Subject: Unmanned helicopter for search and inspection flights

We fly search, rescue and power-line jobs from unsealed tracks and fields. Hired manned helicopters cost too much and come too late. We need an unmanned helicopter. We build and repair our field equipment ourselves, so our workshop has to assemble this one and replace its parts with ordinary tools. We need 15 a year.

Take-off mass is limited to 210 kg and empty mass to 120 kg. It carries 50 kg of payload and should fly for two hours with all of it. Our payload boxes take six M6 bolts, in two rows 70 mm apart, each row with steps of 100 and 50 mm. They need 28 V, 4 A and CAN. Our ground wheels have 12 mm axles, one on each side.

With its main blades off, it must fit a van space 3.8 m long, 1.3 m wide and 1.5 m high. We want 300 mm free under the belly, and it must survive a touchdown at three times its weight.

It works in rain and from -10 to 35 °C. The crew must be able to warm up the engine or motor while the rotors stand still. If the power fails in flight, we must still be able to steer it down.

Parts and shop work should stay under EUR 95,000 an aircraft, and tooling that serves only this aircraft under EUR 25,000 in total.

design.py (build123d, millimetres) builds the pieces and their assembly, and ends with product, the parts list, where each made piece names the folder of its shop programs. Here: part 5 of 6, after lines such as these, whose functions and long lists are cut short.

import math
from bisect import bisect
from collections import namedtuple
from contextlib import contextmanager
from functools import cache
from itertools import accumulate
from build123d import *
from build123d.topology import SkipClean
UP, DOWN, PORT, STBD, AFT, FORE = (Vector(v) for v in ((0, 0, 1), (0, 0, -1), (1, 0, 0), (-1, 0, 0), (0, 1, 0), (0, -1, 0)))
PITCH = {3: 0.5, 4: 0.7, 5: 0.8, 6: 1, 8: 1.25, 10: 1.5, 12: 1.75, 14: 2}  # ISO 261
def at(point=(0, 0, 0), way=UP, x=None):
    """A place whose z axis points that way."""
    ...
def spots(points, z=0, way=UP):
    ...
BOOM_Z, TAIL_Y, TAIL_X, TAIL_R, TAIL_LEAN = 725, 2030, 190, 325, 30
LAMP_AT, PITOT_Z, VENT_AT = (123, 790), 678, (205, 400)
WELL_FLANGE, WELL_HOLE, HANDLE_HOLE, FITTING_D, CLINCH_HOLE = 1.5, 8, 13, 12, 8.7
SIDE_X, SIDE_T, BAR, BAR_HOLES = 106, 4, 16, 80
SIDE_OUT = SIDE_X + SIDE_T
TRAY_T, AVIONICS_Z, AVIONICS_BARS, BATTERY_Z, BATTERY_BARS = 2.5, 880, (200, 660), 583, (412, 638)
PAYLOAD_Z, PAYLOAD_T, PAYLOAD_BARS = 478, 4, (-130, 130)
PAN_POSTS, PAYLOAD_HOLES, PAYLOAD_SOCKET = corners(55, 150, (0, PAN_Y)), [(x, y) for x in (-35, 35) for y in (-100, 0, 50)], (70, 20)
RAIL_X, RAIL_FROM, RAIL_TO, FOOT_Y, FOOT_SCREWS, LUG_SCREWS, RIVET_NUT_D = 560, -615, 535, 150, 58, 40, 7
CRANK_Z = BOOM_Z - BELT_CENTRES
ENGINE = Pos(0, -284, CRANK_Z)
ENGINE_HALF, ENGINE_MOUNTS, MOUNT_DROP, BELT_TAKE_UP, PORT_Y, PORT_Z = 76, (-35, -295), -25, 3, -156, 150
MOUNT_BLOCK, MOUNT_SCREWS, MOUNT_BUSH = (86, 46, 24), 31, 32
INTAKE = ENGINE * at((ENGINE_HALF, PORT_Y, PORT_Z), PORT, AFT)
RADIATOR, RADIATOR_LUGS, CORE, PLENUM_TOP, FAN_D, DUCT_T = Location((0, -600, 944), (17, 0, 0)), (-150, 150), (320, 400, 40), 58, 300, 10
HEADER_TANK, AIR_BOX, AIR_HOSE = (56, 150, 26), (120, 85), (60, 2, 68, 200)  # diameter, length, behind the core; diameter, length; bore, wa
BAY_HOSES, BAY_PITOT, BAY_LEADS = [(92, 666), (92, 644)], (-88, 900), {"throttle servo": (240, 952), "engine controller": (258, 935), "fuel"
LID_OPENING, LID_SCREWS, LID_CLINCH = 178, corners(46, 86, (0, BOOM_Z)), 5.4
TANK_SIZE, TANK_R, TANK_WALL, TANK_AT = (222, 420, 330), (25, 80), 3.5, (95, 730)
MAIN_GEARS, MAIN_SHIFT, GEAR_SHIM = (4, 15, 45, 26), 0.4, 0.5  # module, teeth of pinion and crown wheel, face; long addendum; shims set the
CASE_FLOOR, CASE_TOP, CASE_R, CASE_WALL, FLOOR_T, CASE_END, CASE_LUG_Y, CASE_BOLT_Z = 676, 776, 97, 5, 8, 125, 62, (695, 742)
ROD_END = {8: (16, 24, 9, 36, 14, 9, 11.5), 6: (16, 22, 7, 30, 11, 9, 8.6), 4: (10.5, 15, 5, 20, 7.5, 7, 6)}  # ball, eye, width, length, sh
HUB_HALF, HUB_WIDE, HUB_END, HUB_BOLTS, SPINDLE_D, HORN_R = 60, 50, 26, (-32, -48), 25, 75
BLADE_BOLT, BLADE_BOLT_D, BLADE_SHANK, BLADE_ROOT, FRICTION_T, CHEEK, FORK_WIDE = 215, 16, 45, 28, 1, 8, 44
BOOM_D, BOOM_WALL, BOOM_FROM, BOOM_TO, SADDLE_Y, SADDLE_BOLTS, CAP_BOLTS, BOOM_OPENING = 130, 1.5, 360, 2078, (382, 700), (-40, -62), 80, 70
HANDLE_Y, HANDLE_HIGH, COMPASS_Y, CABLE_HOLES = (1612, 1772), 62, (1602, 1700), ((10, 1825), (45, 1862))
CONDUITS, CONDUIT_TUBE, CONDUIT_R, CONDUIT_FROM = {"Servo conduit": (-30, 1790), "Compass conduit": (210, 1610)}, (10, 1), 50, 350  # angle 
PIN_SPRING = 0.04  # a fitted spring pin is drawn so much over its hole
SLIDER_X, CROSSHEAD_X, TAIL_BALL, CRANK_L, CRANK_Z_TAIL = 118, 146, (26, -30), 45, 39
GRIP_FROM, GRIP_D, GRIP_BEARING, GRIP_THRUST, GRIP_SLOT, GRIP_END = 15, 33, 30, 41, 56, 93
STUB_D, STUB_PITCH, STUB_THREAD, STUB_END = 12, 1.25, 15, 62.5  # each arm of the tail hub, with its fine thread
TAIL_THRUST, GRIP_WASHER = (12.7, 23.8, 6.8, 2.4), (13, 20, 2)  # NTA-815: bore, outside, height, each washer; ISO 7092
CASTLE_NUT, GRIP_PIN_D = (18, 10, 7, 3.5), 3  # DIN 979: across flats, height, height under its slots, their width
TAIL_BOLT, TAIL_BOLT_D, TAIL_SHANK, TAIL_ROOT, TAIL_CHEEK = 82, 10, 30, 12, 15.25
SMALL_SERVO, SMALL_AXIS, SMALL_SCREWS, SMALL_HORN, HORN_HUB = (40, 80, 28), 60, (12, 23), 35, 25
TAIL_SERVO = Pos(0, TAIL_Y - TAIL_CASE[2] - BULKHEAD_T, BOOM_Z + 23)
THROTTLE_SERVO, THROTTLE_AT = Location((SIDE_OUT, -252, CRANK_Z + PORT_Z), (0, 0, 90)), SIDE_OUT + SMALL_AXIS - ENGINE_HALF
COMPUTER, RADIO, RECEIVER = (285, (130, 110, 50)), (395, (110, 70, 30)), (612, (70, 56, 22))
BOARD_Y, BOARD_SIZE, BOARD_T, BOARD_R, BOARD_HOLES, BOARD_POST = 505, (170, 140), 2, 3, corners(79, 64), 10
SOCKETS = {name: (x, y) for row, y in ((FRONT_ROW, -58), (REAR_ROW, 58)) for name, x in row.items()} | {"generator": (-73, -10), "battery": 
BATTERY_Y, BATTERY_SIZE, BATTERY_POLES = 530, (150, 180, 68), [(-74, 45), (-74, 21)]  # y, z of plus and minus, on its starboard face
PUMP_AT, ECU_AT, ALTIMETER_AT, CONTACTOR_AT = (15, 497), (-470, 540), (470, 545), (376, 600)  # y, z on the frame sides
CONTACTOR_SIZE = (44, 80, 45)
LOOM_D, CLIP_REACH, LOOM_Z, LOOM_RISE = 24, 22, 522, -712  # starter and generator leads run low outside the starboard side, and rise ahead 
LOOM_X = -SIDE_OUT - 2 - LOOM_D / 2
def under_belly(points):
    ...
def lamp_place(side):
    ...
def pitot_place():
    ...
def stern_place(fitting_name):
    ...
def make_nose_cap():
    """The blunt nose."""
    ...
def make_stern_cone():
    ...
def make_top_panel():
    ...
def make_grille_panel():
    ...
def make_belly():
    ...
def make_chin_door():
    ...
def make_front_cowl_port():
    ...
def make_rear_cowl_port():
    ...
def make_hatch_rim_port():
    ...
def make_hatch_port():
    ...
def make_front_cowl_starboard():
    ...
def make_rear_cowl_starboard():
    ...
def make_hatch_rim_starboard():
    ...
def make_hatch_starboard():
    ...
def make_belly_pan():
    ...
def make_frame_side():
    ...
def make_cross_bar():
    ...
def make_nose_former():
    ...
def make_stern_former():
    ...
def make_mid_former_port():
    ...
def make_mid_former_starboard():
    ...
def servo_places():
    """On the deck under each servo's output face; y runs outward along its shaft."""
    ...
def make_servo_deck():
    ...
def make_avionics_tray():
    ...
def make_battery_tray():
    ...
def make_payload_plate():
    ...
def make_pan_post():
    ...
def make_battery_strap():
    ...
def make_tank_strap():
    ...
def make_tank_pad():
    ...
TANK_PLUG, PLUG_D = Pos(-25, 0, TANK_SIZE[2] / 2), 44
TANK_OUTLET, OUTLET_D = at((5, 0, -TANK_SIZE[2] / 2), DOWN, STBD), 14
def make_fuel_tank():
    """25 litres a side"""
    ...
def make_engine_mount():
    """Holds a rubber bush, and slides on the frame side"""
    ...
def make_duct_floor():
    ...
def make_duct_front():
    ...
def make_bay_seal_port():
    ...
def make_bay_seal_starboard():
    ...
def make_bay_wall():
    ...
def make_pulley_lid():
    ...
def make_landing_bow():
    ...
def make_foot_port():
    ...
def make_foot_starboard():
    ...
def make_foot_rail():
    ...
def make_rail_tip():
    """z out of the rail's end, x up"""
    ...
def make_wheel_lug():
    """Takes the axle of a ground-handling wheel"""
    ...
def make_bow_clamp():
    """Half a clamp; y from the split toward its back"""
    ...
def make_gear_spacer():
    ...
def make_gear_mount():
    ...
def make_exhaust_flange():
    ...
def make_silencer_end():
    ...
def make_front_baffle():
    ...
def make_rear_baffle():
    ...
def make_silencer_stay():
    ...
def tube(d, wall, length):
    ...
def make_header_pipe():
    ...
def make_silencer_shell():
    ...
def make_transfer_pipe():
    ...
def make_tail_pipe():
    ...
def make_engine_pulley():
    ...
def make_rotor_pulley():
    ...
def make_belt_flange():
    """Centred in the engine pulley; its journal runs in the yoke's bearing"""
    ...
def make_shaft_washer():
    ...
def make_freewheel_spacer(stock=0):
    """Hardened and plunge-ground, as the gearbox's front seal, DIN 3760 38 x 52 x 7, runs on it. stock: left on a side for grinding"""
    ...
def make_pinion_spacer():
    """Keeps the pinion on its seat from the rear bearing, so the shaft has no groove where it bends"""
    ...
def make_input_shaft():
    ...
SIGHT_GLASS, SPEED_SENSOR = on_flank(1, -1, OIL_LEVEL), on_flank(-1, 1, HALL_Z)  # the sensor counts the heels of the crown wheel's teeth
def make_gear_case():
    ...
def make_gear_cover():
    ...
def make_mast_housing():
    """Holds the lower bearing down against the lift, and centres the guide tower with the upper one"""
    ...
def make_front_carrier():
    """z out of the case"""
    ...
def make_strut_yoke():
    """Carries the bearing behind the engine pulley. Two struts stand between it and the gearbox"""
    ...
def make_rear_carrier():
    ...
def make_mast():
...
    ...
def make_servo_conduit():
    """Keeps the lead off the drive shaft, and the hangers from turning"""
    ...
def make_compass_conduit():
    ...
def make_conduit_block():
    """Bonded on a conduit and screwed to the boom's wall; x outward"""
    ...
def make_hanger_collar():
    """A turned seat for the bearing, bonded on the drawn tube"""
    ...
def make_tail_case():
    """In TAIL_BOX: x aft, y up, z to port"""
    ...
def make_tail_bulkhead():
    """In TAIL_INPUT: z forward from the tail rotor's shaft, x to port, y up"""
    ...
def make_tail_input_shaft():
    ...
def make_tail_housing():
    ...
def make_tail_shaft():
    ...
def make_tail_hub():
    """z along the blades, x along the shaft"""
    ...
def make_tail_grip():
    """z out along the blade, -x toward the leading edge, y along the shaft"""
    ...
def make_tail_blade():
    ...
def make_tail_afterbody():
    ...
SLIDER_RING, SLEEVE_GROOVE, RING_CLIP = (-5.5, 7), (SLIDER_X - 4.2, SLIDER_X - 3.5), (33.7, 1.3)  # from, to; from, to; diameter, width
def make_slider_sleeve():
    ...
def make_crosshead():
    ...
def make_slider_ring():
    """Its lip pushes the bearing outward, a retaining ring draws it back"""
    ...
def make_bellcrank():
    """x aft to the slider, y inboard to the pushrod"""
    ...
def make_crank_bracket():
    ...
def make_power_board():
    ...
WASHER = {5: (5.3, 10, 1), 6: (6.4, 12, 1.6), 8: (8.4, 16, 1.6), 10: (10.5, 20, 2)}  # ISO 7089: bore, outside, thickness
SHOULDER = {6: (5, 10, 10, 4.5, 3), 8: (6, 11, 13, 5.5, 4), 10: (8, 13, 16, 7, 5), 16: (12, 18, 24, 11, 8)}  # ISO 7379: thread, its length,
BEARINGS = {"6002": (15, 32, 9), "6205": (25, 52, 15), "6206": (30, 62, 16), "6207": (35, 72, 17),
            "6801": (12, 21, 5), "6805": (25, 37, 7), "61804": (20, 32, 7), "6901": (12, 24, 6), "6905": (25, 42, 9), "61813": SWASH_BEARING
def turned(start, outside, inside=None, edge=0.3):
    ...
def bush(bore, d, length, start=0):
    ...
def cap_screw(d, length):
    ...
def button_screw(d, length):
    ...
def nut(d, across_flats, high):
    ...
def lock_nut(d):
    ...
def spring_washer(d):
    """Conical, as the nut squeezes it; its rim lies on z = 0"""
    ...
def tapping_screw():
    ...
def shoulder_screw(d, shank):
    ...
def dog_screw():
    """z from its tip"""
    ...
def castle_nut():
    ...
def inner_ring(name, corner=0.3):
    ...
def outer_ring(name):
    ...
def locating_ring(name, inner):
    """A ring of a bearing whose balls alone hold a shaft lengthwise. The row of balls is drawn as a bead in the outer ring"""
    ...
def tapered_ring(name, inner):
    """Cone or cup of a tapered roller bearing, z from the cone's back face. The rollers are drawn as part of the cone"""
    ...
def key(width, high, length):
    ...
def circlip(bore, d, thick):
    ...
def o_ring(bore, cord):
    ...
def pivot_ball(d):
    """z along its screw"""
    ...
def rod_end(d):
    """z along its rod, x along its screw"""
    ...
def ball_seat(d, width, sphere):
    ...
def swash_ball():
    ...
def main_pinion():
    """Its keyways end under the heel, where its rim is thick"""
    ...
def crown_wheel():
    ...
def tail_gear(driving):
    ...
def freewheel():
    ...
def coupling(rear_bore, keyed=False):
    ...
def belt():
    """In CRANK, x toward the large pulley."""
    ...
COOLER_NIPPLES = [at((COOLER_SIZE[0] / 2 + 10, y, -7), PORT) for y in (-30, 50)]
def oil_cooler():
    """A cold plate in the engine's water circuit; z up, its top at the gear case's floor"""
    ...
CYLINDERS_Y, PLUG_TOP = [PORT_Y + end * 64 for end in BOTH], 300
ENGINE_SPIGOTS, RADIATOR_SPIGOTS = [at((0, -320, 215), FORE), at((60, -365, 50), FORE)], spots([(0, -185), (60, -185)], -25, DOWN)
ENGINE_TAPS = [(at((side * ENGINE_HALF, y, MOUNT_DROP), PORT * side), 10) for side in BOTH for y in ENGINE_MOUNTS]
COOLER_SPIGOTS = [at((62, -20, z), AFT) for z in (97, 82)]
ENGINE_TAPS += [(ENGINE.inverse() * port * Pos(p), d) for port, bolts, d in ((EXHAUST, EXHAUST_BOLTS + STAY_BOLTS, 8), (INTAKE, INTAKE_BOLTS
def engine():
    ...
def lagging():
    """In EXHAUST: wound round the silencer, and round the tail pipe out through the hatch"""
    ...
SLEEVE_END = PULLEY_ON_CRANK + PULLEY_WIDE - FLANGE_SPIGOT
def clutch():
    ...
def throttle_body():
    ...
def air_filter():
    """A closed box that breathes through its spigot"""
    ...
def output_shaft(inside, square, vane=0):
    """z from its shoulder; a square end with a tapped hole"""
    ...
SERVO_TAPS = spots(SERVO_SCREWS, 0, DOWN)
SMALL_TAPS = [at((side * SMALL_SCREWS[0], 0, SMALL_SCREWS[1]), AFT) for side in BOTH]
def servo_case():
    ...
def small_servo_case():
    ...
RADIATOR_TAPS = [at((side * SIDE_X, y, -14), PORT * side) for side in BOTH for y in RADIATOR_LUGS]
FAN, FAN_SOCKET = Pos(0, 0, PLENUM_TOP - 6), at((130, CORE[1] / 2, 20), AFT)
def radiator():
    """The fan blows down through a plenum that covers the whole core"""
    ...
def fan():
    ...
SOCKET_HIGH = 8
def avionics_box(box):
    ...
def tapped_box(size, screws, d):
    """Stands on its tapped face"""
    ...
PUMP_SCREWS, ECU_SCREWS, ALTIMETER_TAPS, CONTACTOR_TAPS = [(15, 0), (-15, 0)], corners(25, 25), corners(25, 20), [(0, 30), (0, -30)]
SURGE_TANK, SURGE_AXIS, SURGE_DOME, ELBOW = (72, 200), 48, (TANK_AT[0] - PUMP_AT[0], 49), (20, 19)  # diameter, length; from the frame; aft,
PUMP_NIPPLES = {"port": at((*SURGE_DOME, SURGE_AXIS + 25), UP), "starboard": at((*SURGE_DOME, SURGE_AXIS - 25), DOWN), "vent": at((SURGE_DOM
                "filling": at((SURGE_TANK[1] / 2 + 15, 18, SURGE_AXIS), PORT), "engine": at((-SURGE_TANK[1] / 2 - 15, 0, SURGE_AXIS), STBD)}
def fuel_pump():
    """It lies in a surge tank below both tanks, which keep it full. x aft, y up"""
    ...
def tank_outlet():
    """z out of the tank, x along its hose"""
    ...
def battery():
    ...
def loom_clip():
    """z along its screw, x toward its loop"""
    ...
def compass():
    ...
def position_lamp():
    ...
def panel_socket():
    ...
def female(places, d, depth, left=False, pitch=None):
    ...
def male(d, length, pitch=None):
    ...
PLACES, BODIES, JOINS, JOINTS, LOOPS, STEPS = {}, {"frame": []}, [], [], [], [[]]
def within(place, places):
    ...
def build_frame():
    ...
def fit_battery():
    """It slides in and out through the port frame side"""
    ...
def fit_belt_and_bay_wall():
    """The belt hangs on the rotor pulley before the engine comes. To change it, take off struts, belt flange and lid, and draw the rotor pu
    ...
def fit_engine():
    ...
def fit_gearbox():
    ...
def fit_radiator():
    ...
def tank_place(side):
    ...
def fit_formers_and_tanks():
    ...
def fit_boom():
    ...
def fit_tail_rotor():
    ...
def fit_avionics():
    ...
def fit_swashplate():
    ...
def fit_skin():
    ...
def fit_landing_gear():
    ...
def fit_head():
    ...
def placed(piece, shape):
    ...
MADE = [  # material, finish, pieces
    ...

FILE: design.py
    ("alloy steel 42CrMo4", "blackened steel", "Mast, Mast washer, Input shaft, Shaft washer, Freewheel spacer, Spindle, Spindle washer, Grip shim, Pitch rod, Servo rod, "
                                               "Teeter pin, Belt flange, Strut rod, Thrust sleeve, Tail input shaft, Tail shaft, Tail hub"),  # from quenched and tempered bar
    ("stainless steel 303", "stainless steel", "Blade bush"),
    ("stainless steel 304", "stainless steel", "Battery strap, Tank strap, Silencer shell, Silencer end, Front baffle, Rear baffle, Transfer pipe, Header pipe, Tail pipe, "
                                               "Exhaust flange, Silencer stay"),
    ("phosphor bronze", "bronze", "Slider sleeve, Friction washer")]
STANDARD = {"Screw ": "ISO4762 ", "Skin screw ": "ISO7380 ", "Button screw ": "ISO7380 ", "Lock nut ": "ISO7040 ", "Thin nut ": "ISO4035 ", "Washer ": "ISO7089 ", "Pin ": "ISO2338 ", "Rod M": "ROD M",
            "O-ring ": "ORING ", "Tapping screw ": "TAPPING ", "Clinch nut ": "CLINCH "}


def unit(name, material, grams=None, finish=None, **words):
    return {"bought": name, "material": material, **({"grams": grams} if grams else {}), **({"finish": finish} if finish else {}), **words}


def bought_pieces():
    engine_name = "two-cylinder two-stroke engine 625 cm3 41 kW at 6400 rpm, water-cooled, fuel-injected, with starter, water pump and 28 V 900 W generator"
    servo_name, small_name = "brushless servo actuator 28 V 7 A 20 N m, CAN, triple Hall position sensing", "brushless servo actuator 28 V 2 A 6 N m, CAN"
    radiator_name, barrel = "radiator 320 x 400 with header tank, shroud, guard, 300 mm fan and brushless fan motor 28 V 350 W, CAN", male(FITTING_D, 12, 1)
    steel, aluminium, dark = "steel", "aluminium", "#202124 paint"
    pieces = {
        "Engine": unit(engine_name, aluminium, 29000, threads=[t for place, d in ENGINE_TAPS for t in female([place], d, 22)]),
        "Crankshaft": unit(engine_name, steel),
        "Clutch": unit("centrifugal clutch 120 mm 90 N m with keyed sleeve", steel, 2500, threads=female([Pos(0, 0, SLEEVE_END)], 10, 24)),
        "Mount bush": unit("bonded rubber bush 10 x 32 x 22, steel sleeves, the inner one 30 long", steel, 70),
        "Lagging": unit("exhaust wrap, woven glass-fibre band 50 x 2, 550 C, in six layers", "fabric", 700, "#c9c4b4 paint"),
        "Belt": unit("toothed belt Poly Chain GT Carbon 8MGT-720-36, 8 mm pitch, rated 62 kW on 34 teeth at 6400 rpm", "rubber PU", 120, "black rubber"),
        "Freewheel": unit("sprag freewheel CSK30 PP 138 N m", steel),
        "Throttle body": unit("throttle body 42 mm with injectors", aluminium, 520, threads=[]),
        "Throttle spindle": unit("throttle body 42 mm with injectors", steel, 40, threads=female([Pos(0, 0, 9)], 4, 12)),
        "Air filter": unit("air filter 120 mm in a closed box, with inlet spigot 60 mm and clamp for 54 mm", "PA6", 300, "black plastic"),
        "Air hose": unit("flexible air hose 60 x 200, wire-reinforced, with worm clamp", "rubber EPDM", 120, "black rubber"),
        "Radiator": unit(radiator_name, aluminium, 4300, dark, threads=female(RADIATOR_TAPS, 6, 14)),
        "Fan": unit(radiator_name, "PA6", 320, "black plastic"),
        "Fuel pump": unit("surge tank 0.7 l with fuel pump 28 V 2 A 3 bar, filter and regulator", aluminium, 900, threads=female(spots(PUMP_SCREWS, 0, DOWN), 5, 10)),
        "Vent plug": unit("expanding tank plug 44 mm with vent nipple", "rubber NBR", 70, "black rubber"),
        "Level plug": unit("expanding tank plug 44 mm with vent nipples, roll-over valve and level sender 28 V 0.05 A, CAN", "rubber NBR", 160, "black rubber"),
        "Tank outlet": unit("tank bushing 14 mm with hose elbow 8 mm", "rubber NBR", 20, "black rubber"),
        "Engine controller": unit("engine control unit 28 V 3 A, CAN", aluminium, 380, dark, threads=female(spots(ECU_SCREWS, 0, DOWN), 5, 10)),
        "Main pinion": unit("bevel gear set m4 15:45, long addendum, carburised and lapped", steel),
        "Crown wheel": unit("bevel gear set m4 15:45, long addendum, carburised and lapped", steel),
        "Tail gear": unit("bevel gear set m2 30:20, carburised and lapped", steel),
        "Tail pinion": unit("bevel gear set m2 30:20, carburised and lapped", steel),
        "Drain plug": unit("magnetic drain plug M8", steel, threads=male(8, 7)),
        "Breather": unit("gearbox breather M8", "brass", threads=male(8, 7)),
        "Sight glass": unit("oil sight glass M12x1", "brass", threads=male(12, 5, 1)),
        "Oil cooler": unit("liquid cold plate 104 x 240 x 12, 1 kW", aluminium, 650),
        "Speed sensor": unit("Hall speed sensor M8 5 V with thermistor", "stainless steel", threads=male(8, 13)),
        "Front coupling": unit("flexible shaft coupling 40 x 50, bores 20 and 20", aluminium),
        "Rear coupling": unit("flexible shaft coupling 40 x 50, bores 20 and 15 with keyway", aluminium),
        "Hanger ring": {"bought": "ORING 120x4"},
        "Servo": unit(servo_name, aluminium, 1100, dark, threads=female(SERVO_TAPS, 5, 12)),
        "Servo output": unit(servo_name, steel, threads=female([Pos(0, 0, 16)], 4, 12)),
        "Small servo": unit(small_name, aluminium, 260, dark, threads=female(SMALL_TAPS, 4, 10)),
        "Small servo output": unit(small_name, steel, 15, threads=female([Pos(0, 0, 9)], 4, 12)),
        "Swash ball": unit("spherical plain bearing GE 30 FW", steel),
        "Swash ball seat": unit("spherical plain bearing GE 30 FW", steel),
        "Crank ball": unit("spherical plain bearing 4 x 15, wide ball", steel),
        "Crank ball seat": unit("spherical plain bearing 4 x 15, wide ball", steel),
        **{f"Bearing 6905 {ring}": unit("sealed full-complement ball bearing 6905, C0 7 kN", steel) for ring in ("inner", "outer")},  # it only rocks, under the blade's flapping moment
        "Thrust seat": unit("roller thrust bearing 81206", steel),
        "Thrust race": unit("roller thrust bearing 81206", steel),
        "Teeter bush": unit("PTFE-lined flanged plain bush 16 x 18 x 17", steel),
        "Teeter washer": unit("large washer ISO 7093 M8", steel),
        "Spring washer M12": unit("conical spring washer DIN 6796 M12", "spring steel"),
        "Spring washer M8": unit("disc spring DIN 2093 A 16", "spring steel"),
        "Lock nut M12": unit("all-metal lock nut DIN 980 M12, class 10", steel, threads=female([Pos(0, 0, 12)], 12, 12)),
        "Tail blade nut": unit("all-metal lock nut DIN 980 M8, class 10", steel, threads=female([Pos(0, 0, 8)], 8, 8)),
        "Arm bush": unit("PTFE-lined plain bush 6 x 8 x 8", steel),
        "Full nut M6": unit("lock nut ISO 7040 M6, class 10", steel, threads=female([Pos(0, 0, 6)], 6, 6)),
        "Thin nut M6 left": unit("thin nut ISO 4035 M6, left hand", steel, threads=female([Pos(0, 0, 3.2)], 6, 3.2, left=True)),
        "Thin nut M8 left": unit("thin nut ISO 4035 M8, left hand", steel, threads=female([Pos(0, 0, 4)], 8, 4, left=True)),
        "Castle nut M12": unit("thin castle nut DIN 979 M12x1.25, class 05", steel, threads=female([Pos(0, 0, CASTLE_NUT[2])], STUB_D, CASTLE_NUT[2], pitch=STUB_PITCH)),
        "Spring pin": unit("spring pin ISO 8752 3 x 18", "spring steel"),
        **{f"Pin {d}x{length}": unit(f"coiled spring pin ISO 8750 {d} x {length}", "spring steel")
           for d, length in ((5, 40), (4, 30), (4, 26))},  # the tail drive's cross pins hold themselves in their holes
        "Dog screw": unit("set screw ISO 4028 M5 x 10, dog point", steel, threads=[{"male": True, "d": 5, "pitch": PITCH[5], "from": [0, 0, 10], "to": [0, 0, 2.75]}]),
        "Tail thrust seat": unit("needle thrust bearing NTA-815 with two washers TRC-815", steel),
        "Tail thrust race": unit("needle thrust bearing NTA-815 with two washers TRC-815", steel),
        "Grip washer": unit("small washer ISO 7092 M12, 300 HV", steel),
        "Pinion shim": unit("shim ring DIN 988 28 x 40 x 0.5", steel),
        "Bearing shim": unit("shim ring DIN 988 37 x 47 x 0.5", steel),
        "Crown shim": unit("shim ring DIN 988 35 x 45 x 0.5", steel),
        "Crank sleeve": unit("ground spacer sleeve 5.1 x 8 x 6", steel),
        "Circlip 15": unit("circlip DIN 471 15 x 1", "spring steel", flexible=True),
        "Circlip 62": unit("circlip DIN 472 62 x 2", "spring steel", flexible=True),
        "Spiral ring 20": unit("spiral circlip, two turns of flat wire, without lugs, for shaft 20, 0.6 thick, 1.7 wide", "spring steel", flexible=True),
        "Spiral ring 32": unit("spiral circlip, two turns of flat wire, without lugs, for bore 32, 1.2 thick, 2.5 wide", "spring steel", flexible=True),
        "Spiral ring 55": unit("spiral circlip, two turns of flat wire, without lugs, for bore 55, 2 thick, 3.5 wide", "spring steel", flexible=True),
        "Spiral ring 85": unit("spiral circlip, two turns of flat wire, without lugs, for bore 85, 3 thick, 4.25 wide", "spring steel", flexible=True),
        "Spiral ring 65": unit("spiral circlip, two turns of flat wire, without lugs, for shaft 65, 2.5 thick, 4.25 wide", "spring steel", flexible=True),
        "Damper": unit("natural rubber bush 25 x 46 x 14, 60 Shore A", "rubber NR", finish="black rubber"),
        "Ball spacer": unit("spacer sleeve 4.1 x 7 x 6.5", steel),
        "Well nut M4": unit("rubber well nut M4 x 11", "rubber EPDM", 2, "black rubber", threads=female([Pos(0, 0, WELL_FLANGE)], 4, 12.5)),
        "Well nut M6": unit("rubber well nut M6 x 15", "rubber EPDM", 5, "black rubber", threads=female([Pos(0, 0, WELL_FLANGE)], 6, 16.5)),
        "Rivet nut": unit("flush rivet nut M5 x 12", "stainless steel", threads=female([Location()], 5, 12)),
        "Grommet": unit("cable grommet 6 x 10", "rubber EPDM", finish="black rubber"),
        "Hose grommet": unit("cable grommet 10 x 14", "rubber EPDM", finish="black rubber"),
        "Loom clip": unit("rubber-lined pipe clip DIN 3016 24 x 15", steel, 18),
        "Horn washer": unit("heavy washer DIN 7349 M4", steel),
        "Sealing washer M12": unit("rubber washer 12 x 20 x 1.5", "rubber EPDM", finish="black rubber"),
        "Sealing washer M5": unit("rubber washer 5 x 12 x 1", "rubber EPDM", finish="black rubber"),
        "Fitting nut": {"bought": "ISO4035 M12x1"},
        "Board post": {"bought": f"STANDOFF M3x{BOARD_POST}"},
        "Battery": unit("LiFePO4 battery 25.6 V 12 Ah 150 A with protection and thermistor", "ABS", 3300, "black plastic"),
        "Battery contactor": unit("latching battery contactor 28 V 200 A in a fuse box: 150 A main fuse, 50 A, 15 A and 2 A branch fuses, return stud", "PA6", 480, "black plastic",
                                  threads=female(spots(CONTACTOR_TAPS, 0, DOWN), 5, 10)),
        "Flight computer": unit("flight computer 12 V 1.5 A with three inertial units and air data, CAN", aluminium, 950, dark),
        "Radio": unit("data link radio 12 V 2 A with antenna", aluminium, 380, dark),
        "Satellite receiver": unit("satellite receiver 12 V 0.3 A with antenna", "ABS", 160, "white plastic"),
        "Radar altimeter": unit("radar altimeter 12 V 0.4 A, CAN", aluminium, 300, dark, threads=female(spots(ALTIMETER_TAPS, 0, DOWN), 4, 10)),
        "Compass": unit("magnetometer 12 V 0.05 A, CAN", "ABS", 45, "black plastic"),
        "Pitot port": unit("pitot port M12x1", "stainless steel", threads=barrel),
        "Stop switch": unit("latching stop switch M12x1 30 V 2 A, two poles normally closed", "PA6", 20, "red plastic", threads=barrel),
        "Key switch": unit("key switch M12x1 30 V 2 A", "brass", 25, "chrome", threads=barrel),
        "Charge socket": unit("two-pole power socket M12x1 63 V 12 A with cap", "brass", 20, "chrome", threads=barrel),
        "Payload socket": unit("five-pole socket M12x1 60 V 4 A with cap, CAN", "brass", 20, "chrome", threads=barrel),
        "Fuel coupling": unit("dry-break fuel coupling M12x1 with cap", "stainless steel", 45, threads=barrel),
        "Vent outlet": unit("tank vent M12x1 with flame arrester", aluminium, 15, threads=barrel),
        "Lamp port": unit("red position lamp 28 V 3 W", "PC", 35, "#b9bcc0 plastic", threads=barrel),
        "Lamp starboard": unit("green position lamp 28 V 3 W", "PC", 35, "#b9bcc0 plastic", threads=barrel)}
    for d, hand in ((4, ""), (6, ""), (6, " left"), (8, ""), (8, " left")):
        name, length = f"rod end M{d}{hand} with wide ball", ROD_END[d][3]
        pieces[f"Rod end M{d}{hand}"] = unit(name, steel, finish="blackened steel", threads=female([Pos(0, 0, length)], d, length - ROD_IN[d] + 1, left=bool(hand)))
        pieces[f"Rod end ball M{d}{hand}"] = unit(name, steel)
    for name in [name for name in PLACES if name not in pieces]:
        word, _, size = name.partition(" ")
        prefix = next((p for p in STANDARD if name.startswith(p)), None)
        if prefix:
            pieces[name] = {"bought": name.replace(prefix, STANDARD[prefix])}
        elif word == "Bearing" and size.split()[0] in BEARINGS:
            number = size.split()[0]
            pieces[name] = unit(f"sealed ball bearing {number}", steel) if number in ("6206", "6207", "61804", "61813") else {"bought": f"BEARING {number}"}
        elif word == "Bearing":
            pieces[name] = unit(f"tapered roller bearing {size.split()[0]}", steel)
        elif word == "Seal":
            pieces[name] = unit(f"shaft seal DIN 3760 {size}", "rubber FKM", finish="black rubber")
        elif word == "Key":
            pieces[name] = unit(f"parallel key DIN 6885 {size}", steel)
        elif word == "Shoulder":
            thread, length, *_ = SHOULDER[int(size.split()[1].split("x")[0])]
            pieces[name] = unit(f"shoulder screw ISO 7379 {size.split()[1]} M{thread}, class 12.9", steel, threads=male(thread, length))
    return pieces


# The key switch (2 A fuse) shuts the battery contactor; the charge socket (15 A fuse) is ahead of it. Battery and starter each have two single cores of 25 mm2, behind the 150 A main fuse.
# 28 V bus: the engine's generator (32 A) and the battery (25.6 V) feed the board through 2 x 6 mm2 each. The battery's feed has a 50 A fuse where it leaves the contactor; both have one on the board.
#   Each on a fuse: payload socket (4 A, CAN), level sender (CAN), two lamps (0.1 A each).
# 28 V drive rail, behind relays K1 and K2 in parallel, each on its own pole of the stop switch: pressing it drops both, one broken wire drops only one.
#   Each on a fuse: three swashplate servos (7 A each), tail and throttle servos (2 A each), fan (12.5 A), engine controller (3 A), all on CAN, and the fuel pump (2 A).
#   The engine controller has the ignition leads, injectors and a loom to the engine's sensors and starter relay; the ground station stops the engine through it.
# Two 12 V rails, 3 A each: the flight computer (1.5 A) with satellite receiver, radar altimeter and compass; and the radio (2 A); all on CAN.
# 5 V rail, 0.1 A from the flight computer: rotor speed and oil temperature. The pitot tube ends on the computer's air data port.
# Fuel: both tanks drain from their floors into the surge tank, which levels them and is filled through the coupling in the stern.
#   All three vent at the port plug, and from there overboard, behind the tanks and on the side away from the exhaust.
# Water: engine to radiator and back, with a branch through the cold plate under the main gearbox.
# Each other cable is one sheath round its supply, return and signal cores; its plugs and the ties along the frame aren't drawn
def cable(d, finish, *corners_on_way):
    """Straight runs, joined by bends of over three diameters' radius."""
    points = [p.position if isinstance(p, Location) else Vector(p) for p in corners_on_way]
    ways = [(b - a).normalized() for a, b in zip(points, points[1:])]
    through = [(points[0], ways[0])]
    for point, come, go in zip(points[1:], ways, ways[1:]):
        back = 3.3 * d * math.tan(math.radians(come.get_angle(go)) / 2)
        through += [(point - come * back, come), (point + go * back, go)]
    return {"d": d, "finish": finish, "through": [["frame", point, way] for point, way in through + [(points[-1], ways[-1])]]}


def into(socket, lead):
    """The last straight of a cable, against the socket's z."""
    return socket * Pos(0, 0, lead), socket

def cables():
    def lead(name, d, high, *way, finish="black rubber"):
        x, y = SOCKETS[name]
        return cable(d, finish, (x, BOARD_Y + y, AVIONICS_Z + BOARD_POST + BOARD_T), (x, BOARD_Y + y, high), *way)

    def box_socket(box, k, high):
        top = AVIONICS_Z + TRAY_T + WELL_FLANGE + box[1][2] + SOCKET_HIGH
        return into(Pos(k * box[1][0] / 4, box[0], top), high - top)

    def behind(place, deep, length):
        """The inner end of a fitting."""
        return into(place * at((0, 0, -deep), DOWN), length)

    def contactor(x, z, length):
        """A terminal in its rear face."""
        return into(at((x, CONTACTOR_AT[0] + CONTACTOR_SIZE[0] / 2, z), AFT), length)

    def loom(out, up, start, high):
        """One lead's place in the clips: from that y forward, and up to that height."""
        x, y, z = LOOM_X - out, LOOM_RISE + up, LOOM_Z + up
        return (x, start, z), (x, y, z), (x, y, high)

    def plug(side, x, y, length):
        return into(tank_place(side) * TANK_PLUG * Pos(x, y, 16), length)

    def through_bay(x, z, behind_wall, ahead):
        return (x, behind_wall, z), (x, ahead, z)

    gap, ecu_top, over_plugs = SIDE_X - 6, ECU_AT[1] + 35, CRANK_Z + PLUG_TOP + 25
    servos = [into(place * at((0, 112, 20), AFT), length) for place, length in zip(servo_places(), (24, 45, 45))]
    poles = [Vector(-BATTERY_SIZE[0] / 2 - SOCKET_HIGH, BATTERY_Y + y, BATTERY_Z + TRAY_T + z) for y, z in BATTERY_POLES]
    box_x, box_low, box_top = -SIDE_OUT - 25, CONTACTOR_AT[1] - CONTACTOR_SIZE[1] / 2, CONTACTOR_AT[1] + CONTACTOR_SIZE[1] / 2
    upper, lower = ([in_conduit(angle, y).position for y in (CONDUIT_FROM - 25, end + 14)] for angle, end in CONDUITS.values())
    loop, pump = boom_cable_holes(), at((SIDE_OUT, *PUMP_AT), PORT, AFT)
    nipple, cooler = {name: pump * place for name, place in PUMP_NIPPLES.items()}, within(Pos(0, 0, CASE_FLOOR), COOLER_NIPPLES)
    return [
        *(cable(10, finish, pole, *contactor(box_x, pole.Z, pole.Y - CONTACTOR_AT[0] - CONTACTOR_SIZE[0] / 2)) for pole, finish in zip(poles, ("red rubber", "black rubber"))),
        lead("battery", 12, 992, (box_x, 505, 992), (box_x, CONTACTOR_AT[0], 992), (box_x, CONTACTOR_AT[0], box_top), finish="red rubber"),
        lead("generator", 12, 950, (LOOM_X - 36, 420, 950), (LOOM_X - 36, 342, 900), (LOOM_X, 342, 760), *loom(0, 5.4, 342, 645), *into(ENGINE * at((-36, -371, 36), (-1, 0, 1)), 42), finish="red rubber"),
        cable(10, "red rubber", (LOOM_X + 5, 388, box_low), *loom(-5, -4.4, 388, 675), *into(ENGINE * at((-32, -398, 102), STBD), 20)),
        cable(10, "black rubber", (LOOM_X - 5, 366, box_low), *loom(5, -4.4, 366, 705), *into(ENGINE * at((-32, -372, 102), STBD), 25)),
        cable(4, "black rubber", *contactor(box_x + 10, 585, 90)[::-1], (-150, 660, 720), (-150, 720, 745), *behind(stern_place("Key switch"), 24, 25)),
        cable(6, "red rubber", *contactor(box_x - 8, 575, 90)[::-1], (-165, 660, 690), *behind(stern_place("Charge socket"), 14, 45)),
        lead("servo 1", 6, 990, (200, 260, 975), (150, -60, 965), (90, -150, 960), (90, servos[0][0].position.Y, 960), *servos[0]),
        lead("servo 2", 6, 975, (178, 240, 962), *servos[1]),
        lead("servo 3", 6, 975, (-178, 260, 962), *servos[2]),
        lead("throttle servo", 5, 962, *through_bay(*BAY_LEADS["throttle servo"], 260, THROTTLE_SERVO.position.Y), *into(THROTTLE_SERVO * at((0, -SMALL_SERVO[1], 14), FORE), 50)),
        lead("engine controller", 6, 950, *through_bay(*BAY_LEADS["engine controller"], 330, -300), (258, -300, 560), *into(at((125, ECU_AT[0] + 65, ECU_AT[1]), AFT), 50)),
        lead("fan", 6, 1005, (185, 240, 997), (135, -140, 1112), *into(RADIATOR * FAN_SOCKET, 150)),
        lead("pump", 4, 920, (135, 447, 920), (135, 447, 570), (158, 290, 487), *into(pump * at((SURGE_TANK[1] / 2, -10, SURGE_AXIS), PORT), 30)),
        lead("stop", 4, 945, (-150, 640, 945), (-150, 700, 800), *behind(stern_place("Stop switch"), 24, 25)),
        *(lead(f"lamp {hand}", 3, 915, (side * 150, 563, 915), (side * 352, 340, 800), *behind(lamp_place(side), 14, 22)) for side, hand in ((1, "port"), (-1, "starboard"))),
        lead("payload", 5, 935, (gap, 640, 935), (gap, 665, 700), (gap, 665, 560), (70, 600, 555), (70, PAYLOAD_SOCKET[1] + 120, 525),
             *behind(at((*PAYLOAD_SOCKET, PAYLOAD_Z - PAYLOAD_T), DOWN), 14, 37)),
        lead("level sender", 4, 1020, (215, 330, 1010), *plug(1, 6, -14, 80)),
        lead("altimeter", 4, 960, (-gap, 630, 960), (-gap, 680, 900), (-gap, 680, 555), *into(at((20 - SIDE_X, ALTIMETER_AT[0] + 33, ALTIMETER_AT[1]), AFT), 60)),
        lead("computer", 6, 1040, *box_socket(COMPUTER, 1, 1040)),
        lead("radio", 5, 950, *box_socket(RADIO, -1, 950)),
        lead("receiver", 4, 940, *box_socket(RECEIVER, 1, 940)),
        lead("tail servo", 5, 955, (-gap, upper[0].Y, 955), (-gap, upper[0].Y, upper[0].Z), *upper, loop[0] * Pos(0, 0, -27), loop[0] * Pos(0, 0, 45),
             loop[1] * Pos(0, 0, 45), loop[1] * Pos(0, 0, -27), TAIL_SERVO * Pos(14, -SMALL_SERVO[1], 10), finish="#e0a912 plastic"),
        lead("compass", 3, 1025, (-gap, 305, 1000), (-gap, 305, lower[0].Z), *lower, *into(Pos(0, sum(COMPASS_Y) / 2, BOOM_Z - BOOM_D / 2 - WELL_FLANGE), 22)),
        cable(3, "black rubber", *into(SPEED_SENSOR * Pos(0, 0, 20), 15)[::-1], (-76, 173, 850), (-76, 173, 975), *box_socket(COMPUTER, -1, 975)),
        *(cable(5, "black rubber", (120, foot, ecu_top), (120, foot, ecu_top + 25), (120, ENGINE.position.Y + y, 680), (120, ENGINE.position.Y + y, over_plugs), *into(ENGINE * Pos(0, y, PLUG_TOP), 25))
          for y, foot in zip(CYLINDERS_Y, (-420, -520))),
        cable(4, "black rubber", (130, -452, ecu_top), INTAKE * Pos(-12, -24, 54)),
        cable(6, "black rubber", (132, -490, ecu_top), (132, -490, 622), (ENGINE_HALF, -490, 622)),
        cable(4, "clear plastic", *behind(pitot_place(), 14, 25)[::-1], (-88, -840, 720), *through_bay(*BAY_PITOT, 173, -600)[::-1], (-88, 173, 990), *box_socket(COMPUTER, 0, 990)),
        *(cable(10, "blue rubber", tank_place(side) * TANK_OUTLET * Pos(ELBOW[0], 0, ELBOW[1]), nipple[hand]) for side, hand in ((1, "port"), (-1, "starboard"))),
        cable(10, "blue rubber", *behind(stern_place("Fuel coupling"), 24, 45)[::-1], (158, 730, 700), (158, 560, 580), *into(nipple["filling"], 150)),
        cable(8, "blue rubber", *into(nipple["engine"], 45)[::-1], *through_bay(*BAY_LEADS["fuel"], -145, -380), *into(INTAKE * at((8, -26, 64), FORE), 50)),
        cable(6, "blue rubber", *plug(-1, 0, 0, 36)[::-1], (-205, 187, 947), (191, 187, 947), *plug(1, -14, 0, 36)),
        cable(6, "blue rubber", *into(nipple["vent"], 205)[::-1], (205, 325, 925), (205, 250, 935), *plug(1, 0, 16, 24)),
        cable(6, "blue rubber", *plug(1, 15, 4, 24)[::-1], (225, 345, 935), (225, 345, 600), *behind(under_belly([VENT_AT])[0], 24, 30)),
        cable(22, "black rubber", *into(RADIATOR * RADIATOR_SPIGOTS[0], 75)[::-1], ENGINE * ENGINE_SPIGOTS[0]),
        cable(22, "black rubber", *into(RADIATOR * RADIATOR_SPIGOTS[1], 40)[::-1], *into(ENGINE * ENGINE_SPIGOTS[1], 95)),
        cable(10, "black rubber", *into(cooler[0], 34)[::-1], (96, -110, BAY_HOSES[0][1]), *through_bay(*BAY_HOSES[0], -190, -252), *into(ENGINE * COOLER_SPIGOTS[0], 16)),
        cable(10, "black rubber", *into(cooler[1], 34)[::-1], (96, -20, BAY_HOSES[1][1]), *through_bay(*BAY_HOSES[1], -190, -252), *into(ENGINE * COOLER_SPIGOTS[1], 16))]


if __name__ == "__main__":
    for work in (build_frame, fit_gearbox, fit_belt_and_bay_wall, fit_engine, fit_radiator, fit_formers_and_tanks, fit_boom, fit_tail_rotor, fit_battery, fit_avionics,
                 fit_swashplate, fit_skin, fit_landing_gear, fit_head):
        work()
    assembly = Compound(children=[
        *placed("Frame side", make_frame_side()),  # Frame side
        *placed("Cross bar", make_cross_bar()),  # Cross bar
        *placed("Fuel pump", fuel_pump()),  # Fuel pump
        *placed("Engine controller", tapped_box((130, 70, 30), ECU_SCREWS, 5)),  # Engine controller
        *placed("Small servo", small_servo_case()),  # Small servo
        *placed("Small servo output", output_shaft(12, 9)),  # Small servo output
        *placed("Small horn", make_small_horn()),  # Small horn
        *placed("Horn washer", bush(4.3, 12, 1.6)),  # Horn washer
        *placed("Screw M4x25", cap_screw(4, 25)),  # Screw M4x25
        *placed("Screw M5x12", cap_screw(5, 12)),  # Screw M5x12
        *placed("Screw M4x12", cap_screw(4, 12)),  # Screw M4x12
        *placed("Screw M6x16", cap_screw(6, 16)),  # Screw M6x16
        *placed("Gear mount", make_gear_mount()),  # Gear mount
        *placed("Screw M8x35", cap_screw(8, 35)),  # Screw M8x35
        *placed("Lock nut M8", lock_nut(8)),  # Lock nut M8
        *placed("Boom saddle", make_boom_saddle()),  # Boom saddle
        *placed("Screw M8x16", cap_screw(8, 16)),  # Screw M8x16
        *placed("Payload plate", make_payload_plate()),  # Payload plate
        *placed("Radar altimeter", tapped_box((66, 56, 40), ALTIMETER_TAPS, 4)),  # Radar altimeter
        *placed("Battery contactor", tapped_box(CONTACTOR_SIZE, CONTACTOR_TAPS, 5)),  # Battery contactor
        *placed("Loom clip", loom_clip()),  # Loom clip
        *placed("Pan post", make_pan_post()),  # Pan post
        *placed("Screw M5x16", cap_screw(5, 16)),  # Screw M5x16
        *placed("Screw M6x20", cap_screw(6, 20)),  # Screw M6x20
        *placed("Battery tray", make_battery_tray()),  # Battery tray
        *placed("Clinch nut M6", turned(-0.9, [(CLINCH_HOLE, 0), (11, 4)], [(6, 4)], 0)),  # Clinch nut M6
        *placed("Battery", battery()),  # Battery
        *placed("Battery strap", make_battery_strap()),  # Battery strap
        *placed("Screw M6x12", cap_screw(6, 12)),  # Screw M6x12
        *placed("Lock nut M6", lock_nut(6)),  # Lock nut M6
        *placed("Engine", engine()),  # Engine
        *placed("Crankshaft", turned(-39, [(30, 59)])),  # Crankshaft
        *placed("Clutch", clutch()),  # Clutch
        *placed("Engine pulley", make_engine_pulley()),  # Engine pulley
        *placed("Belt flange", make_belt_flange()),  # Belt flange
        *placed("Strut yoke", make_strut_yoke()),  # Strut yoke
        *placed("Screw M10x60", cap_screw(10, 60)),  # Screw M10x60
        *placed("Strut rod", make_strut_rod()),  # Strut rod
        *placed("Thin nut M8", nut(8, 13, 4)),  # Thin nut M8
        *placed("Thin nut M8 left", nut(8, 13, 4)),  # Thin nut M8 left
        *placed("Rod end M8", rod_end(8)),  # Rod end M8
        *placed("Rod end ball M8", pivot_ball(8)),  # Rod end ball M8
        *placed("Rod end M8 left", rod_end(8)),  # Rod end M8 left
        *placed("Rod end ball M8 left", pivot_ball(8)),  # Rod end ball M8 left
        *placed("Screw M8x30", cap_screw(8, 30)),  # Screw M8x30
        *placed("Engine mount", make_engine_mount()),  # Engine mount
        *placed("Mount bush", turned(ENGINE_HALF + MOUNT_BLOCK[2] - SIDE_X, [(17, 0), (MOUNT_BUSH + 0.04, MOUNT_BLOCK[2] - 2), (17, MOUNT_BLOCK[2])], [(10.2, MOUNT_BLOCK[2])])),  # Mount bush
        *placed("Washer M8", bush(*WASHER[8])),  # Washer M8
        *placed("Screw M8x25", cap_screw(8, 25)),  # Screw M8x25
        *placed("Screw M6x35", cap_screw(6, 35)),  # Screw M6x35
        *placed("Washer M10", bush(*WASHER[10])),  # Washer M10
        *placed("Screw M10x50", cap_screw(10, 50)),  # Screw M10x50
        *placed("Throttle body", throttle_body()),  # Throttle body
        *placed("Throttle spindle", output_shaft(52, 9, 41)),  # Throttle spindle
        *placed("Air filter", air_filter()),  # Air filter
        *placed("Air hose", tube(AIR_HOSE[0] + 2 * AIR_HOSE[1], AIR_HOSE[1], AIR_HOSE[3])),  # Air hose
        *placed("Rod M4x160", turned(-160, [(4, 0)])),  # Rod M4x160
        *placed("Thin nut M4", nut(4, 7, 2.2)),  # Thin nut M4
        *placed("Rod end M4", rod_end(4)),  # Rod end M4
        *placed("Rod end ball M4", pivot_ball(4)),  # Rod end ball M4
        *placed("Screw M4x20", cap_screw(4, 20)),  # Screw M4x20
        *placed("Silencer shell", make_silencer_shell()),  # Silencer shell
        *placed("Silencer end", make_silencer_end()),  # Silencer end
        *placed("Transfer pipe", make_transfer_pipe()),  # Transfer pipe
        *placed("Front baffle", make_front_baffle()),  # Front baffle
        *placed("Rear baffle", make_rear_baffle()),  # Rear baffle
        *placed("Tail pipe", make_tail_pipe()),  # Tail pipe
        *placed("Header pipe", make_header_pipe()),  # Header pipe
        *placed("Exhaust flange", make_exhaust_flange()),  # Exhaust flange
        *placed("Silencer stay", make_silencer_stay()),  # Silencer stay
        *placed("Lagging", lagging()),  # Lagging
        *placed("Screw M8x20", cap_screw(8, 20)),  # Screw M8x20
        *placed("Gear case", make_gear_case()),  # Gear case
        *placed("Pin 6x18", turned(0, [(6, 18)])),  # Pin 6x18
        *placed("Oil cooler", oil_cooler()),  # Oil cooler
        *placed("Drain plug", turned(-7, [(8, 0), (13, 5)])),  # Drain plug
        *placed("Input shaft", make_input_shaft()),  # Input shaft
        *placed("Pinion shim", bush(28.1, 40, GEAR_SHIM)),  # Pinion shim
        *placed("Key 8x7x22", key(8, 7, 22)),  # Key 8x7x22
        *placed("Main pinion", main_pinion()),  # Main pinion
        *placed("Pinion spacer", make_pinion_spacer()),  # Pinion spacer
        *placed("Bearing 33206 inner", tapered_ring("33206", inner=True)),  # Bearing 33206 inner
        *placed("Bearing 33206 outer", tapered_ring("33206", inner=False)),  # Bearing 33206 outer
        *placed("Bearing 6206 inner", inner_ring("6206", 1)),  # Bearing 6206 inner
        *placed("Bearing 6206 outer", outer_ring("6206")),  # Bearing 6206 outer
        *placed("Front carrier", make_front_carrier()),  # Front carrier
        *placed("O-ring 70x2", o_ring(70, 2)),  # O-ring 70x2
        *placed("Seal 38x52x7", bush(38, 52, 7)),  # Seal 38x52x7
        *placed("Rear carrier", make_rear_carrier()),  # Rear carrier
        *placed("O-ring 52x2", o_ring(52, 2)),  # O-ring 52x2
        *placed("Bearing shim", bush(37.1, 46.9, GEAR_SHIM)),  # Bearing shim
        *placed("Bearing 30204 inner", tapered_ring("30204", inner=True)),  # Bearing 30204 inner
        *placed("Bearing 30204 outer", tapered_ring("30204", inner=False)),  # Bearing 30204 outer
        *placed("Seal 20x35x7", bush(20, 35, 7)),  # Seal 20x35x7
        *placed("Freewheel spacer", make_freewheel_spacer()),  # Freewheel spacer
        *placed("Key 8x5x28", key(8, 5, 28)),  # Key 8x5x28
        *placed("Rotor pulley", make_rotor_pulley()),  # Rotor pulley
        *placed("Key 6x4x28", key(6, 4, 28)),  # Key 6x4x28
        *placed("Freewheel", freewheel()),  # Freewheel
        *placed("Circlip 62", circlip(56, 65, 2)),  # Circlip 62
        *placed("Shaft washer", make_shaft_washer()),  # Shaft washer
        *placed("Screw M10x25", cap_screw(10, 25)),  # Screw M10x25
        *placed("Gear cover", make_gear_cover()),  # Gear cover
        *placed("Bearing 6207 inner", inner_ring("6207")),  # Bearing 6207 inner
        *placed("Bearing 6207 outer", outer_ring("6207")),  # Bearing 6207 outer
        *placed("Mast", make_mast()),  # Mast
        *placed("Mast housing", make_mast_housing()),  # Mast housing
        *placed("Seal 42x55x7", bush(42, 55, 7)),  # Seal 42x55x7
        *placed("Crown shim", bush(35.1, 45, GEAR_SHIM)),  # Crown shim
        *placed("Key 10x8x36", key(10, 8, 36)),  # Key 10x8x36
        *placed("Crown wheel", crown_wheel()),  # Crown wheel
        *placed("Mast washer", make_mast_washer()),  # Mast washer
        *placed("Button screw M8x20", button_screw(8, 20)),  # Button screw M8x20
        *placed("Breather", turned(-7, [(8, 0), (13, 14)])),  # Breather
        *placed("Speed sensor", turned(-13, [(8, 0), (13, 20)])),  # Speed sensor
        *placed("Sight glass", turned(-5, [(12, 0), (18, 6)])),  # Sight glass
        *placed("Belt", belt()),  # Belt
        *placed("Bay wall", make_bay_wall()),  # Bay wall
        *placed("Clinch nut M4", turned(-0.9, [(LID_CLINCH, 0), (7.9, 2)], [(4, 2)], 0)),  # Clinch nut M4
        *placed("Pulley lid", make_pulley_lid()),  # Pulley lid
        *placed("Hose grommet", turned(-3, [(14, 0), (18, WELL_FLANGE)], [(10, WELL_FLANGE)])),  # Hose grommet
        *placed("Radiator", radiator()),  # Radiator
        *placed("Fan", fan()),  # Fan
        *placed("Duct front", make_duct_front()),  # Duct front
        *placed("Duct floor", make_duct_floor()),  # Duct floor
        *placed("Bay seal port", make_bay_seal_port()),  # Bay seal port
        *placed("Bay seal starboard", make_bay_seal_starboard()),  # Bay seal starboard
        *placed("Nose former", make_nose_former()),  # Nose former
        *placed("Stern former", make_stern_former()),  # Stern former
        *placed("Mid former port", make_mid_former_port()),  # Mid former port
        *placed("Mid former starboard", make_mid_former_starboard()),  # Mid former starboard
        *placed("Well nut M4", turned(-11, [(WELL_HOLE, 0), (12, WELL_FLANGE)], [(4, WELL_FLANGE)], 0)),  # Well nut M4
        *placed("Tank pad", make_tank_pad()),  # Tank pad
        *placed("Fuel tank", make_fuel_tank()),  # Fuel tank
        *placed("Level plug", turned(8 + TANK_WALL - TANK_SIZE[2], [(8, -14), (PLUG_D, 0), (58, 16)])),  # Level plug
        *placed("Vent plug", turned(-14, [(PLUG_D, 0), (58, 16)])),  # Vent plug
        *placed("Tank outlet", tank_outlet()),  # Tank outlet
        *placed("Tank strap", make_tank_strap()),  # Tank strap
        *placed("Stern cone", make_stern_cone()),  # Stern cone
        *placed("Skin screw M4x16", button_screw(4, 16)),  # Skin screw M4x16
        *placed("Boom", make_boom()),  # Boom
        *placed("Tail bulkhead", make_tail_bulkhead()),  # Tail bulkhead
        *placed("Seal 15x26x7", bush(15, 26, 7)),  # Seal 15x26x7
        *placed("Bearing 6002 inner", locating_ring("6002", inner=True)),  # Bearing 6002 inner
        *placed("Bearing 6002 outer", locating_ring("6002", inner=False)),  # Bearing 6002 outer
        *placed("Tail input shaft", make_tail_input_shaft()),  # Tail input shaft
        *placed("Tail gear", tail_gear(True)),  # Tail gear
        *placed("Pin 4x30", turned(0, [(4 + PIN_SPRING, 30)])),  # Pin 4x30
        *placed("Key 5x5x18", key(5, 5, 18)),  # Key 5x5x18
        *placed("Circlip 15", circlip(14.3, 19, 1)),  # Circlip 15
        *placed("Rear coupling", coupling(15.04, keyed=True)),  # Rear coupling
        *placed("Tail drive shaft", make_tail_drive_shaft()),  # Tail drive shaft
        *placed("Pin 5x40", turned(0, [(5 + PIN_SPRING, 40)])),  # Pin 5x40
        *placed("Shaft hanger", make_shaft_hanger()),  # Shaft hanger
        *placed("Hanger collar", make_hanger_collar()),  # Hanger collar
        *placed("Bearing 6805 inner", inner_ring("6805")),  # Bearing 6805 inner
        *placed("Bearing 6805 outer", outer_ring("6805")),  # Bearing 6805 outer
        *placed("Bearing 61804 inner", inner_ring("61804")),  # Bearing 61804 inner
        *placed("Bearing 61804 outer", outer_ring("61804")),  # Bearing 61804 outer
        *placed("Hanger ring", o_ring(*HANGER_RING)),  # Hanger ring
        *placed("Servo conduit", make_servo_conduit()),  # Servo conduit
        *placed("Compass conduit", make_compass_conduit()),  # Compass conduit
        *placed("Conduit block", make_conduit_block()),  # Conduit block
        *placed("Skin screw M4x8", button_screw(4, 8)),  # Skin screw M4x8
        *placed("Front coupling", coupling(20)),  # Front coupling
        *placed("Tail case", make_tail_case()),  # Tail case
        *placed("Screw M5x25", cap_screw(5, 25)),  # Screw M5x25
        *placed("Skin screw M5x12", button_screw(5, 12)),  # Skin screw M5x12
        *placed("Boom cap", make_boom_cap()),  # Boom cap
        *placed("Tail shaft", make_tail_shaft()),  # Tail shaft
        *placed("Tail pinion", tail_gear(False)),  # Tail pinion
        *placed("Tail housing", make_tail_housing()),  # Tail housing
        *placed("Crank bracket", make_crank_bracket()),  # Crank bracket
        *placed("Screw M4x30", cap_screw(4, 30)),  # Screw M4x30
        *placed("Screw M4x35", cap_screw(4, 35)),  # Screw M4x35
        *placed("Boom end", make_boom_end()),  # Boom end
        *placed("Tapping screw 2.9x9.5", tapping_screw()),  # Tapping screw 2.9x9.5
        *placed("Grommet", turned(-3, [(10, 0), (14, WELL_FLANGE)], [(6, WELL_FLANGE)])),  # Grommet
        *placed("Boom band", make_boom_band()),  # Boom band
        *placed("Well nut M6", turned(-15, [(HANDLE_HOLE, 0), (17, WELL_FLANGE)], [(6, WELL_FLANGE)])),  # Well nut M6
        *placed("Handle", make_handle()),  # Handle
        *placed("Compass", compass()),  # Compass
        *placed("Screw M4x16", cap_screw(4, 16)),  # Screw M4x16
        *placed("Fin", make_fin()),  # Fin
        *placed("Fin band", make_fin_band()),  # Fin band
        *placed("Front fin post", make_front_fin_post()),  # Front fin post
        *placed("Rear fin post", make_rear_fin_post()),  # Rear fin post
        *placed("Fin bar", make_fin_bar()),  # Fin bar
        *placed("Skin screw M5x8", button_screw(5, 8)),  # Skin screw M5x8
        *placed("Lock nut M5", lock_nut(5)),  # Lock nut M5
        *placed("Key 3x3x40", key(3, 3, 40)),  # Key 3x3x40
        *placed("Slider sleeve", make_slider_sleeve()),  # Slider sleeve
        *placed("Crosshead", make_crosshead()),  # Crosshead
        *placed("Slider ring", make_slider_ring()),  # Slider ring
        *placed("Spiral ring 32", circlip(28.7, RING_CLIP[0], 1.2)),  # Spiral ring 32
        *placed("Spiral ring 20", circlip(19.2, 22.6, 0.6)),  # Spiral ring 20
        *placed("Bellcrank", make_bellcrank()),  # Bellcrank
        *placed("Crank ball seat", ball_seat(ROD_END[4][1], ROD_END[4][2], ROD_END[4][0])),  # Crank ball seat
        *placed("Crank ball", pivot_ball(4)),  # Crank ball
        *placed("Crank sleeve", bush(5.1, 8, 6)),  # Crank sleeve
        *placed("Washer M5", bush(*WASHER[5])),  # Washer M5
        *placed("Rod M4x65", turned(-65, [(4, 0)])),  # Rod M4x65
        *placed("Tail hub", make_tail_hub()),  # Tail hub
        *placed("Pin 4x26", turned(0, [(4 + PIN_SPRING, 26)])),  # Pin 4x26
        *placed("Lock nut M10", lock_nut(10)),  # Lock nut M10
        *placed("Tail grip", make_tail_grip()),  # Tail grip
        *placed("Bearing 6801 inner", inner_ring("6801")),  # Bearing 6801 inner
        *placed("Bearing 6801 outer", outer_ring("6801")),  # Bearing 6801 outer
        *placed("Bearing 6901 inner", inner_ring("6901")),  # Bearing 6901 inner
        *placed("Bearing 6901 outer", outer_ring("6901")),  # Bearing 6901 outer
        *placed("Tail thrust seat", bush(*TAIL_THRUST[:2], TAIL_THRUST[3])),  # Tail thrust seat
        *placed("Tail thrust race", bush(*TAIL_THRUST[:2], TAIL_THRUST[2] - TAIL_THRUST[3], TAIL_THRUST[3])),  # Tail thrust race
        *placed("Grip washer", bush(*GRIP_WASHER)),  # Grip washer
        *placed("Castle nut M12", castle_nut()),  # Castle nut M12
        *placed("Spring pin", turned(-9, [(GRIP_PIN_D + PIN_SPRING, 9)])),  # Spring pin
        *placed("Tail blade", make_tail_blade()),  # Tail blade
        *placed("Tail afterbody", make_tail_afterbody()),  # Tail afterbody
        *placed("Shoulder screw 10x30", shoulder_screw(TAIL_BOLT_D, TAIL_SHANK)),  # Shoulder screw 10x30
        *placed("Spring washer M8", spring_washer(8)),  # Spring washer M8
        *placed("Tail blade nut", nut(8, 13, 8)),  # Tail blade nut
        *placed("Ball spacer", bush(4.1, 7, -TAIL_BALL[1] - GRIP_D / 2 - ROD_END[4][5])),  # Ball spacer
        *placed("Rod M4x20", turned(-20, [(4, 0)])),  # Rod M4x20
        *placed("Avionics tray", make_avionics_tray()),  # Avionics tray
        *placed("Board post", turned(0, [(4.2, BOARD_POST)], [(3, BOARD_POST)], 0)),  # Board post
        *placed("Power board", make_power_board()),  # Power board
        *placed("Screw M3x6", cap_screw(3, 6)),  # Screw M3x6
        *placed("Flight computer", avionics_box(COMPUTER)),  # Flight computer
        *placed("Radio", avionics_box(RADIO)),  # Radio
        *placed("Satellite receiver", avionics_box(RECEIVER)),  # Satellite receiver
        *placed("Servo deck", make_servo_deck()),  # Servo deck
        *placed("Guide tower", make_guide_tower()),  # Guide tower
        *placed("Servo", servo_case()),  # Servo
        *placed("Servo output", output_shaft(13, 16)),  # Servo output
        *placed("Servo horn", make_servo_horn()),  # Servo horn
        *placed("Screw M4x10", cap_screw(4, 10)),  # Screw M4x10
        *placed("Stay clamp", make_stay_clamp()),  # Stay clamp
        *placed("Screw M5x20", cap_screw(5, 20)),  # Screw M5x20
        *placed("Fixed ring", make_fixed_ring()),  # Fixed ring
        *placed("Swash ball seat", ball_seat(SWASH_BALL[1], SWASH_BALL[3], SWASH_BALL[4])),  # Swash ball seat

        *placed("Swash ball", swash_ball()),  # Swash ball
        *placed("Spiral ring 55", circlip(51, 58, 2)),  # Spiral ring 55
        *placed("Turning ring", make_turning_ring()),  # Turning ring
        *placed("Bearing 61813 inner", inner_ring("61813")),  # Bearing 61813 inner
        *placed("Bearing 61813 outer", outer_ring("61813")),  # Bearing 61813 outer
        *placed("Spiral ring 85", circlip(80, 88.5, 3)),  # Spiral ring 85
        *placed("Spiral ring 65", circlip(62, 70.5, 2.5)),  # Spiral ring 65
        *placed("Servo rod", make_servo_rod()),  # Servo rod
        *placed("Thin nut M6", nut(6, 10, 3.2)),  # Thin nut M6
        *placed("Rod end M6", rod_end(6)),  # Rod end M6
        *placed("Rod end ball M6", pivot_ball(6)),  # Rod end ball M6
        *placed("Screw M6x30", cap_screw(6, 30)),  # Screw M6x30
        *placed("Scissor link", make_scissor_link()),  # Scissor link
        *placed("Scissor arm", make_scissor_arm()),  # Scissor arm
        *placed("Shoulder screw 6x8", shoulder_screw(6, 8)),  # Shoulder screw 6x8
        *placed("Arm bush", bush(6.02, 8.02, ARM_T)),  # Arm bush
        *placed("Dog screw", dog_screw()),  # Dog screw
        *placed("Driver clamp", make_driver_clamp()),  # Driver clamp
        *placed("Belly", make_belly()),  # Belly
        *placed("Stop switch", turned(-24, [(9, -12), (FITTING_D, 0), (18, 3), (22, 10)])),  # Stop switch
        *placed("Key switch", turned(-24, [(9, -12), (FITTING_D, 0), (17, 4)])),  # Key switch
        *placed("Charge socket", panel_socket()),  # Charge socket
        *placed("Payload socket", panel_socket()),  # Payload socket
        *placed("Fuel coupling", turned(-24, [(9, -12), (FITTING_D, 0), (19, 4), (15, 16)], [(6, 16)])),  # Fuel coupling
        *placed("Vent outlet", turned(-24, [(7, -12), (FITTING_D, 0), (17, 8)], [(4, 8)])),  # Vent outlet
        *placed("Sealing washer M12", bush(12.2, 20, 1.5)),  # Sealing washer M12
        *placed("Fitting nut", nut(FITTING_D, 18, 6)),  # Fitting nut
        *placed("Chin door", make_chin_door()),  # Chin door
        *placed("Sealing washer M5", bush(5.2, 12, 1)),  # Sealing washer M5
        *placed("Belly pan", make_belly_pan()),  # Belly pan
        *placed("Skin screw M5x16", button_screw(5, 16)),  # Skin screw M5x16
        *placed("Top panel", make_top_panel()),  # Top panel
        *placed("Grille panel", make_grille_panel()),  # Grille panel
        *placed("Nose cap", make_nose_cap()),  # Nose cap
        *placed("Pitot port", turned(-14, [(FITTING_D, 0), (16, 3)], [(4, 3)])),  # Pitot port
        *placed("Front cowl port", make_front_cowl_port()),  # Front cowl port
        *placed("Hatch rim port", make_hatch_rim_port()),  # Hatch rim port
        *placed("Hatch port", make_hatch_port()),  # Hatch port
        *placed("Rear cowl port", make_rear_cowl_port()),  # Rear cowl port
        *placed("Lamp port", position_lamp()),  # Lamp port
        *placed("Front cowl starboard", make_front_cowl_starboard()),  # Front cowl starboard
        *placed("Hatch rim starboard", make_hatch_rim_starboard()),  # Hatch rim starboard
        *placed("Hatch starboard", make_hatch_starboard()),  # Hatch starboard
        *placed("Rear cowl starboard", make_rear_cowl_starboard()),  # Rear cowl starboard
        *placed("Lamp starboard", position_lamp()),  # Lamp starboard
        *placed("Gear spacer", make_gear_spacer()),  # Gear spacer
        *placed("Landing bow", make_landing_bow()),  # Landing bow
        *placed("Foot port", make_foot_port()),  # Foot port
        *placed("Foot starboard", make_foot_starboard()),  # Foot starboard
        *placed("Bow clamp", make_bow_clamp()),  # Bow clamp
        *placed("Screw M8x100", cap_screw(8, 100)),  # Screw M8x100
        *placed("Foot rail", make_foot_rail()),  # Foot rail
        *placed("Rivet nut", turned(-12, [(RIVET_NUT_D, 0)], [(5, 0)], 0)),  # Rivet nut
        *placed("Rail tip", make_rail_tip()),  # Rail tip
        *placed("Wheel lug", make_wheel_lug()),  # Wheel lug
        *placed("Hub", make_hub()),  # Hub
        *placed("Spindle", make_spindle()),  # Spindle
        *placed("Teeter pin", make_teeter_pin()),  # Teeter pin
        *placed("Teeter washer", bush(8.4, 24, 2)),  # Teeter washer
        *placed("Teeter bush", turned(TEETER_FLANGE[1] - TEETER_BUSH[1], [(TEETER_BUSH[0] + 0.03, 0), TEETER_FLANGE], [(TEETER_PIN + 0.05, TEETER_FLANGE[1])], 0.2)),  # Teeter bush
        *placed("Shoulder screw 8x50", shoulder_screw(8, 50)),  # Shoulder screw 8x50
        *placed("Washer M6", bush(*WASHER[6])),  # Washer M6
        *placed("Damper", bush(SPINDLE_D, *DAMPER)),  # Damper
        *placed("Grip shim", make_grip_shim()),  # Grip shim
        *placed("Grip barrel", make_grip_barrel()),  # Grip barrel
        *placed("Bearing 6905 inner", inner_ring("6905")),  # Bearing 6905 inner
        *placed("Bearing 6905 outer", outer_ring("6905")),  # Bearing 6905 outer
        *placed("Pitch horn", make_pitch_horn()),  # Pitch horn
        *placed("Screw M6x25", cap_screw(6, 25)),  # Screw M6x25
        *placed("Pin 4x20", turned(0, [(4, 20)])),  # Pin 4x20
        *placed("Thrust seat", bush(THRUST[0] + 2, THRUST[1] + 0.02, THRUST[3])),  # Thrust seat
        *placed("Thrust race", bush(THRUST[0], THRUST[1] - 1, THRUST[2] - THRUST[3], THRUST[3])),  # Thrust race
        *placed("Thrust sleeve", make_thrust_sleeve()),  # Thrust sleeve
        *placed("Bearing 6205 inner", inner_ring("6205")),  # Bearing 6205 inner
        *placed("Bearing 6205 outer", outer_ring("6205")),  # Bearing 6205 outer
        *placed("Spindle washer", make_spindle_washer()),  # Spindle washer
        *placed("Screw M14x35", cap_screw(14, 35)),  # Screw M14x35
        *placed("Grip fork", make_grip_fork()),  # Grip fork
        *placed("Full nut M6", nut(6, 10, 8)),  # Full nut M6
        *placed("Main blade", make_main_blade()),  # Main blade
        *placed("Main afterbody", make_main_afterbody()),  # Main afterbody
        *placed("Blade bush", make_blade_bush()),  # Blade bush
        *placed("Friction washer", make_friction_washer()),  # Friction washer
        *placed("Spring washer M12", spring_washer(12)),  # Spring washer M12
        *placed("Shoulder screw 16x45", shoulder_screw(BLADE_BOLT_D, BLADE_SHANK)),  # Shoulder screw 16x45
        *placed("Lock nut M12", nut(12, 18, 12)),  # Lock nut M12
        *placed("Pitch rod", make_pitch_rod()),  # Pitch rod
        *placed("Thin nut M6 left", nut(6, 10, 3.2)),  # Thin nut M6 left
        *placed("Rod end M6 left", rod_end(6)),  # Rod end M6 left
        *placed("Rod end ball M6 left", pivot_ball(6)),  # Rod end ball M6 left
    ])
